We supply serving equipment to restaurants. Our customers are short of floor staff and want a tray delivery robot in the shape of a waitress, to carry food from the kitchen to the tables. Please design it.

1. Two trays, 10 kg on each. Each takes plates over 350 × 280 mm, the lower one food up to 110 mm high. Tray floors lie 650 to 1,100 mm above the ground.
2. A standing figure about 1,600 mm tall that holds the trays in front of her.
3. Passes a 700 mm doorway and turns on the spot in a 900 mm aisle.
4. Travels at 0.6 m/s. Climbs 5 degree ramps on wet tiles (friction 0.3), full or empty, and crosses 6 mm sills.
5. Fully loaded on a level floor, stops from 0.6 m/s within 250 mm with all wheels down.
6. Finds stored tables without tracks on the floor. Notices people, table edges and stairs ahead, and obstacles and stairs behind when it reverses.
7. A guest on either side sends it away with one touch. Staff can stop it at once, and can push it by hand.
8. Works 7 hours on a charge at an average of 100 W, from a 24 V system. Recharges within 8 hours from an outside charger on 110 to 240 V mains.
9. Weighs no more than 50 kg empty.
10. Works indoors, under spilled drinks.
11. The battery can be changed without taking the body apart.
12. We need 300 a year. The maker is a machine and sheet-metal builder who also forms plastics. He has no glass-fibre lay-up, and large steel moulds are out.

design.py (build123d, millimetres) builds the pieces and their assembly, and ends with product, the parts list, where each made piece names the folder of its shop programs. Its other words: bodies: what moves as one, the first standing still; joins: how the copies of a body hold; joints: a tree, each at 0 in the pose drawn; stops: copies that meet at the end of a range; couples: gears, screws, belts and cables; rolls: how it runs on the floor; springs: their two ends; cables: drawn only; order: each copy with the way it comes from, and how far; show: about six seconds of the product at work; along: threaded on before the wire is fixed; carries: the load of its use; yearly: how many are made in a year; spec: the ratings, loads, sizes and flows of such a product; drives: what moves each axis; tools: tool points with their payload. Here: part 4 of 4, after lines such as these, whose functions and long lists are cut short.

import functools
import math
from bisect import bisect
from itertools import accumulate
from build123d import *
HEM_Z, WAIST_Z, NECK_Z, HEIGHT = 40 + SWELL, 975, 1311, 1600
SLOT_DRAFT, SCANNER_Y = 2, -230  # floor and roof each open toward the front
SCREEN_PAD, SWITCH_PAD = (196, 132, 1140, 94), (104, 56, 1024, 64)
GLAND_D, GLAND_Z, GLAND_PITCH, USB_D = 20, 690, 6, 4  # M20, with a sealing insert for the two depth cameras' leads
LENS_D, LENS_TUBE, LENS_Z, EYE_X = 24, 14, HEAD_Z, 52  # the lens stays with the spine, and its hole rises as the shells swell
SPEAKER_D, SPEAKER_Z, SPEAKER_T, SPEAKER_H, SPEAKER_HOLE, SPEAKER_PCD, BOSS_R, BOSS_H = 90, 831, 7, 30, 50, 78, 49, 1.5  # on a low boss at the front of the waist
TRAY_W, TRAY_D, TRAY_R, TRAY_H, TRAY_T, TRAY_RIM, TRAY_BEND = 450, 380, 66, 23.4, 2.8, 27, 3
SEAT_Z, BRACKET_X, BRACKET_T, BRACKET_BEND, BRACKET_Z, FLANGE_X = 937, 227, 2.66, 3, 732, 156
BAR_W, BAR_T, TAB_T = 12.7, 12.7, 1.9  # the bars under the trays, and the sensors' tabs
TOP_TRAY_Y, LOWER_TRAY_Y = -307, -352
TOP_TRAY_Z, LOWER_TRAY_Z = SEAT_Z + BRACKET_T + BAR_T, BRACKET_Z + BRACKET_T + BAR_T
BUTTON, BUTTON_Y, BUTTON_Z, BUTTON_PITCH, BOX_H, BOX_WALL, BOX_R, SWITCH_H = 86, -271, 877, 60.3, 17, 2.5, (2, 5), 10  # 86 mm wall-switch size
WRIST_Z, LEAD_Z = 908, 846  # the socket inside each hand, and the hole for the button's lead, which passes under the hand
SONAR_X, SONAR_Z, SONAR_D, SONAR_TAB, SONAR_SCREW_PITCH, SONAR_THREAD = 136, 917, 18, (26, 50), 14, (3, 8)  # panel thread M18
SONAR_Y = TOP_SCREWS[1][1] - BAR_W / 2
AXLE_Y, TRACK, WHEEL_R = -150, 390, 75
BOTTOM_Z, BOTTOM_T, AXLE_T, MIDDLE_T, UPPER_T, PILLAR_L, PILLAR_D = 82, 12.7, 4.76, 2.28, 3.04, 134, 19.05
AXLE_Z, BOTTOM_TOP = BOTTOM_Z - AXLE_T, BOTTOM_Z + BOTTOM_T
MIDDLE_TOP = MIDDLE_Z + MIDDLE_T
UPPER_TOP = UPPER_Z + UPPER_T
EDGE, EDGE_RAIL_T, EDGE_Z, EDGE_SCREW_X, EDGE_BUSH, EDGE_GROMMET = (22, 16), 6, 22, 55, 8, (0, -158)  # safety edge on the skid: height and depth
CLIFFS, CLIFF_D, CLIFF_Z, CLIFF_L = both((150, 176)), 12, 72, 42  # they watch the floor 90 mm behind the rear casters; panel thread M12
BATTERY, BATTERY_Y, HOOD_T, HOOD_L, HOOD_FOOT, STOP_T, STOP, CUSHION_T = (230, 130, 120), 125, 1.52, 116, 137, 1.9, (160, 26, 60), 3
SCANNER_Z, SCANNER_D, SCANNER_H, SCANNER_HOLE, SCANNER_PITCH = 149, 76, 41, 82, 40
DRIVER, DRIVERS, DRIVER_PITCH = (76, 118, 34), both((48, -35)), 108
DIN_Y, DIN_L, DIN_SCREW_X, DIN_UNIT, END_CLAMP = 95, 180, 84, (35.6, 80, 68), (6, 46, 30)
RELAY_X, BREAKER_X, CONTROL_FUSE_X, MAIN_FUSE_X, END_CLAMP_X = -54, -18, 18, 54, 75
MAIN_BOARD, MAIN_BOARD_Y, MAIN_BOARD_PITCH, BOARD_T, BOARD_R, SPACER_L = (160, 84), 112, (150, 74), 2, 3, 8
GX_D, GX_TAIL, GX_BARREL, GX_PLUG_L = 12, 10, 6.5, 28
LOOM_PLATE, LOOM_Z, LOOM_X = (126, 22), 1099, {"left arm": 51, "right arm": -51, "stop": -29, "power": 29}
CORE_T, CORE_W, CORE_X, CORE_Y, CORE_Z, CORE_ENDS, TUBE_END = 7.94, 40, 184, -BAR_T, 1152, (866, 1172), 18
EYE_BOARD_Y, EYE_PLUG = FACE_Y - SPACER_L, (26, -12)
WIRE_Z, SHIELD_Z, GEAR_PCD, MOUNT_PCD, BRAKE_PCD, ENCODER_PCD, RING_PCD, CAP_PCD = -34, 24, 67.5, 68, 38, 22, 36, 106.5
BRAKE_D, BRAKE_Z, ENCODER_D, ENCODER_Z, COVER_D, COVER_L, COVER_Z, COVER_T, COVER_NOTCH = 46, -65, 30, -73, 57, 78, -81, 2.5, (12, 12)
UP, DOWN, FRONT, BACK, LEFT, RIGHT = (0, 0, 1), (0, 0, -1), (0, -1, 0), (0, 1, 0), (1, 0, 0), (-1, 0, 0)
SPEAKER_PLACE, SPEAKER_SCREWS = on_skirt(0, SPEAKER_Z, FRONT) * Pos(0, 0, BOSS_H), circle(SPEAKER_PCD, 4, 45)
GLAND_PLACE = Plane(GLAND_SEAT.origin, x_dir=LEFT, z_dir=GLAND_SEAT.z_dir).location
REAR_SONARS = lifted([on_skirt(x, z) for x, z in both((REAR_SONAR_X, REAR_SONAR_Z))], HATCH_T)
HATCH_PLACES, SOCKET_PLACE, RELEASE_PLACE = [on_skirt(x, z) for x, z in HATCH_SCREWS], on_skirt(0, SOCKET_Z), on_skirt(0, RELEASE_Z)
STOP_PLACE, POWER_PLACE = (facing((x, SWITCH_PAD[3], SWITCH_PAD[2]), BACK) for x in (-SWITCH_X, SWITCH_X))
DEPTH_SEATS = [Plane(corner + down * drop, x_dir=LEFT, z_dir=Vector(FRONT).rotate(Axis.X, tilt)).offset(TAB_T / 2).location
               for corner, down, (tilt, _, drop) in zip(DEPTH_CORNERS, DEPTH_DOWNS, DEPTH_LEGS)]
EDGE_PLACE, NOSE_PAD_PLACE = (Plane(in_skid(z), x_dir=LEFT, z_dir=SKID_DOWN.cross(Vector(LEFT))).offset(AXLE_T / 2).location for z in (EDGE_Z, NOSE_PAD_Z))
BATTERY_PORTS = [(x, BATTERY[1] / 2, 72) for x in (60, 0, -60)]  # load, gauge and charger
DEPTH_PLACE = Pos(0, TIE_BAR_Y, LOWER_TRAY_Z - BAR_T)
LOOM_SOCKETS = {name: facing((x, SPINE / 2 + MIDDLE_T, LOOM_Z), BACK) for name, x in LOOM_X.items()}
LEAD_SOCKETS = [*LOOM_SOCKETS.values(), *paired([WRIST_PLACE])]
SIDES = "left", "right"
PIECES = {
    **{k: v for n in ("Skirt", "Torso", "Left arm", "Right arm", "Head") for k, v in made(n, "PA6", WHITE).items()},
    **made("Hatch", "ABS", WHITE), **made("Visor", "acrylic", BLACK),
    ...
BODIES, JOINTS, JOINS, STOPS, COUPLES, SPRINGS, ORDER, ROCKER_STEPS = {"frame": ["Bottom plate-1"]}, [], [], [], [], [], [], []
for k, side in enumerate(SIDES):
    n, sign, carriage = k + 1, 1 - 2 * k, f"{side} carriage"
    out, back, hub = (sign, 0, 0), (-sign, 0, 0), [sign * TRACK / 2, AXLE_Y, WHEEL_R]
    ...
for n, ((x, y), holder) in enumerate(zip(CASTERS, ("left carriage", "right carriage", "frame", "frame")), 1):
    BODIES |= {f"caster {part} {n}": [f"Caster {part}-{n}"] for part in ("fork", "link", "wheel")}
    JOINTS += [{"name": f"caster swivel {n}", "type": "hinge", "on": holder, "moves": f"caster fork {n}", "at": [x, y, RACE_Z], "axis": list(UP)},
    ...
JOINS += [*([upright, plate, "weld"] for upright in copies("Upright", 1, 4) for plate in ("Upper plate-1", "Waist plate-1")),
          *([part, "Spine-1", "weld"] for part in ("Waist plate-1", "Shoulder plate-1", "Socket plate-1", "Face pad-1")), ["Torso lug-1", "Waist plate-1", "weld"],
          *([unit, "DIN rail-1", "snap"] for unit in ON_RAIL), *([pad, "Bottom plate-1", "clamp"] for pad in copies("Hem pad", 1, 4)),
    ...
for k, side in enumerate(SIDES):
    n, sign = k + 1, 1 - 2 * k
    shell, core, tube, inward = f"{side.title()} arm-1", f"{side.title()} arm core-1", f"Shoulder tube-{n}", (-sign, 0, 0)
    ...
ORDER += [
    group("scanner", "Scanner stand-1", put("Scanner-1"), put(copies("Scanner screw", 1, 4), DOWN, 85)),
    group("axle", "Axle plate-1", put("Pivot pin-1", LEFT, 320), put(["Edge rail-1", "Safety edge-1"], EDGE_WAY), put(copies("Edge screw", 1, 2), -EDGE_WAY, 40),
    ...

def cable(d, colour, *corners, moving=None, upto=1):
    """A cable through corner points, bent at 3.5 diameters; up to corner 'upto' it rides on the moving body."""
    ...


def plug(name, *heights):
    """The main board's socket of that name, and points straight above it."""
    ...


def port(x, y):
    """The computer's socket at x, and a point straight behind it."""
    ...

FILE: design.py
def mast(x, y, top):
    """Up between the uprights, and through a waist grommet."""
    return [(x, y, 900), (x, y, top)]


def drive_cables(k):
    """Motor, encoder and brake; each runs back under the scanner's slot, and hangs slack between the rocker and its grommet."""
    s, on = 1 - 2 * k, f"{SIDES[k]} carriage"
    hub = lambda z, back, up: (s * (TRACK / 2 + z), AXLE_Y + back, WHEEL_R + up)
    return [cable(6, "black", hub(WIRE_Z, 0, 28), hub(WIRE_Z, 0, 64), hub(WIRE_Z, 105, 64), (s * 117, -31, 180), (s * 117, -31, 294), (s * 79, 3, 294), (s * 79, 3, STRIP_Z),
                  moving=on, upto=2),
            cable(4, "grey", hub(ENCODER_Z + 4, -2, ENCODER_D / 2), hub(COVER_Z, -2, 66), (s * 114, -60, 141), (s * 109, -41, 192), (s * 109, -41, 285), (s * 79, -58, 285),
                  (s * 79, -58, STRIP_Z), moving=on, upto=2),
            cable(3, "yellow", hub(BRAKE_Z, 3, BRAKE_PCD / 2), hub(ENCODER_Z - 1, 3, BRAKE_PCD / 2 + 7), hub(COVER_Z, 4, 55), (s * 112, -40, 128), (s * 107, -29, 185),
                  (s * 107, -29, 344), (3 * s - 3, 50, 344), (3 * s - 3, 50, 397), *plug(f"{SIDES[k]} brake", 397)[::-1], moving=on, upto=3)]


def to_socket(name, x, y, height):
    """The mast's part of a lead: from the main board, through a waist grommet, to the front of its socket behind the screen."""
    tail, bend = along(LOOM_SOCKETS[name], GX_TAIL, GX_TAIL + 19)
    return [*plug(name, height), *mast(x, y, 1020), (bend.X, bend.Y, 1066), bend, tail]


def from_plug(place):
    """The end of the plug in that socket, and a point straight beyond it."""
    return along(place, -GX_PLUG_L, -GX_PLUG_L - 16)


def switch_cables(name, place, length, d, colour, *grommet):
    """The mast's part, and the switch's own short lead, which stays with the torso."""
    ends, plugged = along(place, length, length + 15), from_plug(LOOM_SOCKETS[name])
    return [cable(d, colour, *to_socket(name, *grommet)), cable(d, colour, *ends, *((p.X, p.Y, LOOM_Z - 30) for p in (ends[1], plugged[1])), *plugged[::-1])]


def arm_cables(k):
    """The mast's part; the arm's lead, over the shoulder tube and down inside the core; and the tray frame's two, to sonar and button."""
    s, name, over, wrist = 1 - 2 * k, f"{SIDES[k]} arm", CORE_ENDS[1] + 6, LEAD_SOCKETS[4 + k]
    forward, back = ([p + Vector(BACK) * (side * 1.6) for p in from_plug(wrist)] for side in (-1, 1))
    beside, under = s * (BRACKET_X - 13), LEAD_Z + 34
    return [cable(4, "blue", *to_socket(name, s * 47, 0, 432)),
            cable(4, "blue", *from_plug(LOOM_SOCKETS[name]), (s * 82, 56, 1140), (s * 82, 20, over), (s * 120, -8, over), (s * 166, -8, over), (s * 168, 20, over - 16),
                  (s * 168, 20, 1110), (s * 166, -12, 1040), (s * 165, -18, 960), (s * 166, -50, 905), (s * 169, -160, 900), *along(wrist, GX_TAIL + 16, GX_TAIL)),
            cable(3, "light grey", *forward, (forward[1].X, -304, SONAR_Z), (s * SONAR_X, -304, SONAR_Z), (s * SONAR_X, SONAR_Y - TAB_T + 30, SONAR_Z)),
            cable(3, "light grey", *back, (back[1].X, back[1].Y, under), (beside, BUTTON_Y, under), (beside, BUTTON_Y, LEAD_Z), (s * (BRACKET_X + BRACKET_T + BOX_H), BUTTON_Y, LEAD_Z))]


def depth_cable(k, port_x):
    """It sags on both sides of the gland, and inside its lowest point lies ahead of the decks, so that what runs along it drips off."""
    s = 2 * k - 1
    way = along(GLAND_PLACE * Pos(s * GLAND_PITCH / 2, 0), 30, -40)
    x = way[0].X
    return cable(USB_D, "black", *port(port_x, 38), (port_x, 38, 446), (x, -90, 446), (x, -130, 405), (x, -165, 405), (x, -165, 470), (x, way[0].Y, 620), *way,
                 (x, -225, GLAND_Z - 22), (x, -255, GLAND_Z - 22), *along(DEPTH_PLACE * DEPTH_SEATS[k], 60 - 40 * k, 0))


def along(place, *depths):
    """Points on a place's axis, so far behind it."""
    return [(place * Pos(0, 0, -depth)).position for depth in depths]


def twin(d, apart, *corners):
    """A red and a black core, side by side in that direction."""
    return [cable(d, colour, *(Vector(p) + Vector(apart) * (k * (d / 2 + 0.2)) for p in corners)) for k, colour in ((1, "red"), (-1, "black"))]


TERMINAL_Z, SHOULDER_Z, STRIP_Z, PORT_Z = MIDDLE_TOP + 40, MIDDLE_TOP + DIN_UNIT[2] - 16, MIDDLE_TOP + DRIVER[2], BOTTOM_TOP + BATTERY_PORTS[0][2]
DIN_FRONT, DIN_BACK, PORT_Y = DIN_Y - DIN_UNIT[1] / 2, DIN_Y + DIN_UNIT[1] / 2, BATTERY_Y + BATTERY[1] / 2 + 4
# Every sheathed cable has both leads, and a keyed plug or a screw terminal at each end.
# On the main board, plugs with unlike supply pins differ in pitch or number of ways. Leads with a VH plug (supply, computer, release, edge) have cores of 0.34 mm2 or more
# The ties that hold the loom at each grommet, its braided sleeve in the neck and the potting of each motor's lead are left out
# 24 V (29.2 V on charge), 4 A running, 38 A for seconds: battery > 32 A fuses > 25 A breaker > drive relay > two servo drivers (4 mm2 to the relay, 2.5 mm2 beyond).
#   Each driver feeds its motor (three phases, 19 A peak, and Hall sensors), and reads its encoder (5 V).
# 24 V, 2.5 A: breaker > 6 A fuses > main board (4 A fuse) > power latch > computer (33 W with all it feeds), converters and stop circuit.
#   The power button sets the latch; at the next press, or at 10 % of charge, the computer shuts down and the controller then lets the latch go.
#   The stop switch's first contact feeds the relay's coil (0.17 A), the drivers' precharge and both brakes (0.25 A each).
#   Its second, in series with the safety edge on the skid, feeds the drivers' enable inputs.
#   The controller reads both lines and the relay's mirror contact, and closes the relay and frees the brakes only if all three agree.
#   Its third feeds the release switch from ahead of the latch: the brakes come off only while staff hold the key turned, and never while the stop is pressed.
#   The key's second contact, like the charge socket's pilot pin, holds the relay open.
# 12 V, 0.55 A of 2 A, from the main board: four sonars, two cliff sensors, eye lights and send-back buttons. Each arm's lead has five cores, for its sonar and its button.
#   The controller stops the robot if a cliff sensor loses the floor or its lead, and keeps it to 0.2 m/s in reverse.
# 5 V, from the 12 V: controller, RS485 to drivers, sonars and the battery's gauge.
# 5 V, 2.8 A, from the computer's USB: scanner, the three cameras, touch screen. Its amplifier drives the speaker.
# 29.2 V, 7 A: outside charger > charge socket > the battery's protection board.
CABLES = [
    *twin(4, LEFT, (60, PORT_Y, PORT_Z), (60, PORT_Y + 18, PORT_Z), (MAIN_FUSE_X, 195, TERMINAL_Z), (MAIN_FUSE_X, DIN_BACK, TERMINAL_Z)),
    *twin(4, UP, (MAIN_FUSE_X, DIN_FRONT, TERMINAL_Z), (MAIN_FUSE_X, 34, TERMINAL_Z), (BREAKER_X, 34, TERMINAL_Z), (BREAKER_X, DIN_FRONT, TERMINAL_Z)),
    *twin(4, UP, (BREAKER_X, DIN_BACK, TERMINAL_Z), (BREAKER_X, 158, TERMINAL_Z), (RELAY_X, 158, TERMINAL_Z), (RELAY_X, DIN_BACK, TERMINAL_Z)),
    *(core for a, b in ((RELAY_X - 9, -17), (RELAY_X + 9, 17)) for core in twin(3.5, (0.8, 0.6, 0), (a, 63, SHOULDER_Z), (a, 63, 311), (b, -5, 311), (b, -5, STRIP_Z))),

    *twin(3.5, LEFT, (BREAKER_X + 9, 127, SHOULDER_Z), (BREAKER_X + 9, 127, 319), (CONTROL_FUSE_X - 9, 63, 319), (CONTROL_FUSE_X - 9, 63, SHOULDER_Z)),
    cable(4, "red", *plug("supply", 410), (8, 174, 410), (CONTROL_FUSE_X, 174, TERMINAL_Z), (CONTROL_FUSE_X, DIN_BACK, TERMINAL_Z)),
    cable(3, "grey", *plug("battery", 404), (-13, 170, 404), (-4, 176, 320), (0, PORT_Y + 10, 215), (0, PORT_Y + 12, PORT_Z), (0, PORT_Y, PORT_Z)),
    cable(4, "blue", *plug("relay", 404), (-2, 57, 404), (-2, 57, 335), (RELAY_X - 9, 127, 335), (RELAY_X - 9, 127, SHOULDER_Z)),
    *(cable(3, "grey", *plug(name, 412), (a, 43, 412), (a, 43, 331), (b, -62, 331), (b, -62, STRIP_Z)) for name, a, b in (("right driver", -4, -17), ("left driver", 2, 17))),
    *drive_cables(0), *drive_cables(1),
    cable(3.5, "black", (0, SCANNER_Y + SCANNER_D / 2, SCANNER_Z + 3), (0, -60, SCANNER_Z + 3), (70, -30, 175), (107, -35, 190), (107, -35, 352), (7, 52, 352),
          (7, 52, UPPER_TOP + 16), port(10, 52)[0]),
    cable(3, "yellow", *along(EDGE_PLACE, AXLE_T + 3, 22), (0, -250, AXLE_Z - 8), (*EDGE_GROMMET, AXLE_Z - 14), (*EDGE_GROMMET, 125), (-70, -35, 160), (-107, -35, 180),
          (-107, -35, 352), (-8, 46, 352), (-8, 46, 410), *plug("edge", 410)[::-1]),
    *(cable(3, "grey", (x, y, CLIFF_Z + CLIFF_L), (x, y, 140), (0.9 * x, 165, 235), (0.6 * x, 166, 330),
            *(Vector(p) + Vector(LEFT) * aside for p in ((23, 170, 380), (23, 170, 404), *plug("cliff", 404)[::-1]))) for (x, y), aside in zip(CLIFFS, (2, -2))),
    cable(3, "grey", *along(Pos(2, 0) * REAR_SONARS[0], 30, 44), (102, 148, 300), (108, 160, 385), (98, 130, 410), *plug("rear sonars", 410)[::-1]),
    cable(3, "grey", *along(Pos(-2, 0) * REAR_SONARS[0], 30, 42), (70, 168, 240), (-70, 168, 240), *along(REAR_SONARS[1], 42, 30)),
    cable(4, "red", *plug("computer", 414), (50, 50, 414), *port(50, 50)[::-1]),
    cable(5, "red", *along(SOCKET_PLACE, 16, 40), (-66, 168, 440), (-66, 172, 320), (-60, PORT_Y + 11, 218), (-60, PORT_Y + 22, PORT_Z), (-60, PORT_Y, PORT_Z)),
    cable(2, "yellow", *along(SOCKET_PLACE * Pos(-4.5, 0), 16, 28), *plug("pilot", 430)[::-1]),
    cable(4, "yellow", *along(RELEASE_PLACE, 32, 50), *plug("release", 430)[::-1]),
    *switch_cables("stop", STOP_PLACE, 38, 4, "yellow", -37, 1, 430), *switch_cables("power", POWER_PLACE, 32, 3, "blue", 38, 6, 440),
    cable(4, "black", *port(30, 40), (30, 40, 460), (-44, 14, 820), *mast(-44, 7, 1076), (-40, 56, 1076), (-40, 56, 1120), (-40, SCREEN_PAD[3] - 22, 1120)),
    cable(3, "red", *plug("eyes", 430), *mast(38, -5, 1020), (20, -42, 1110), (20, -42, 1190), (4, -22, 1280), (4, -22, 1345), (EYE_PLUG[0], -72, 1405),
          (EYE_PLUG[0], -72, LENS_Z + EYE_PLUG[1]), (EYE_PLUG[0], EYE_BOARD_Y, LENS_Z + EYE_PLUG[1])),
    cable(3.5, "black", *port(-30, 40), (-30, 40, 440), *mast(-40, -6, 1020), (-20, -42, 1110), (-20, -42, 1190), (-4, -22, 1280), (-4, -22, 1345), (0, -74, 1405),
          (0, -74, LENS_Z), (0, EYE_BOARD_Y - BOARD_T, LENS_Z)),
    depth_cable(0, -13), depth_cable(1, -7),
    *twin(1.6, LEFT, *port(-50, 38), (-50, 38, 440), *along(SPEAKER_PLACE, SPEAKER_H + 30, SPEAKER_H)),
    *arm_cables(0), *arm_cables(1),
]
TRAY_LOADS = [("Top tray-1", [0, TOP_TRAY_Y, TOP_TRAY_Z + TRAY_T]), ("Lower tray-1", [0, LOWER_TRAY_Y, LOWER_TRAY_Z + TRAY_T])]

product = {
    "name": "Waitress-shaped restaurant tray delivery robot",
    "yearly": 300,
    "pieces": PIECES,
    "bodies": BODIES,
    "joins": JOINS,
    "joints": JOINTS,
    "stops": STOPS,
    "couples": COUPLES,  # each gearbox's planets are left out
    "springs": SPRINGS,
    # 0.7 N m x 17 x 0.91 = 10.8 N m at 141 rpm, and 1.6 N m gives 24; a 5 degree ramp, loaded, asks 4 N m. The controller keeps to 76 rpm, which is 0.6 m/s
    "drives": [{"joint": f"{side} wheel", "by": [f"Stator-{n}", f"Rotor-{n}"], "rated": 10.8, "peak": 24, "speed": 458, "brake": True} for n, side in enumerate(SIDES, 1)],
    "rolls": {"along": list(FRONT), "wheels": [*([f"{side} wheel", f"Tyre-{n}"] for n, side in enumerate(SIDES, 1)),
                                               *([f"caster wheel {n}", f"Caster wheel-{n}"] for n in range(1, 5))]},
    "tools": [{"on": name, "at": point, "payload_kg": 10} for name, point in TRAY_LOADS],
    "carries": [{"on": [name], "newtons": 100} for name, _ in TRAY_LOADS],
    "cables": CABLES,
    "order": ORDER,
    "show": [{"light": True, "seconds": 0.5},
             {"move": {"roll": 900}, "seconds": 2},
             {"move": {f"caster swivel {n}": 180 for n in range(1, 5)}, "seconds": 0.7},
             {"move": {"roll": 300}, "seconds": 3}],
    "spec": {"size": [None, None, HEIGHT], "grams": 50000, "volts": 24, "watts": 100, "run_hours": 7},
}
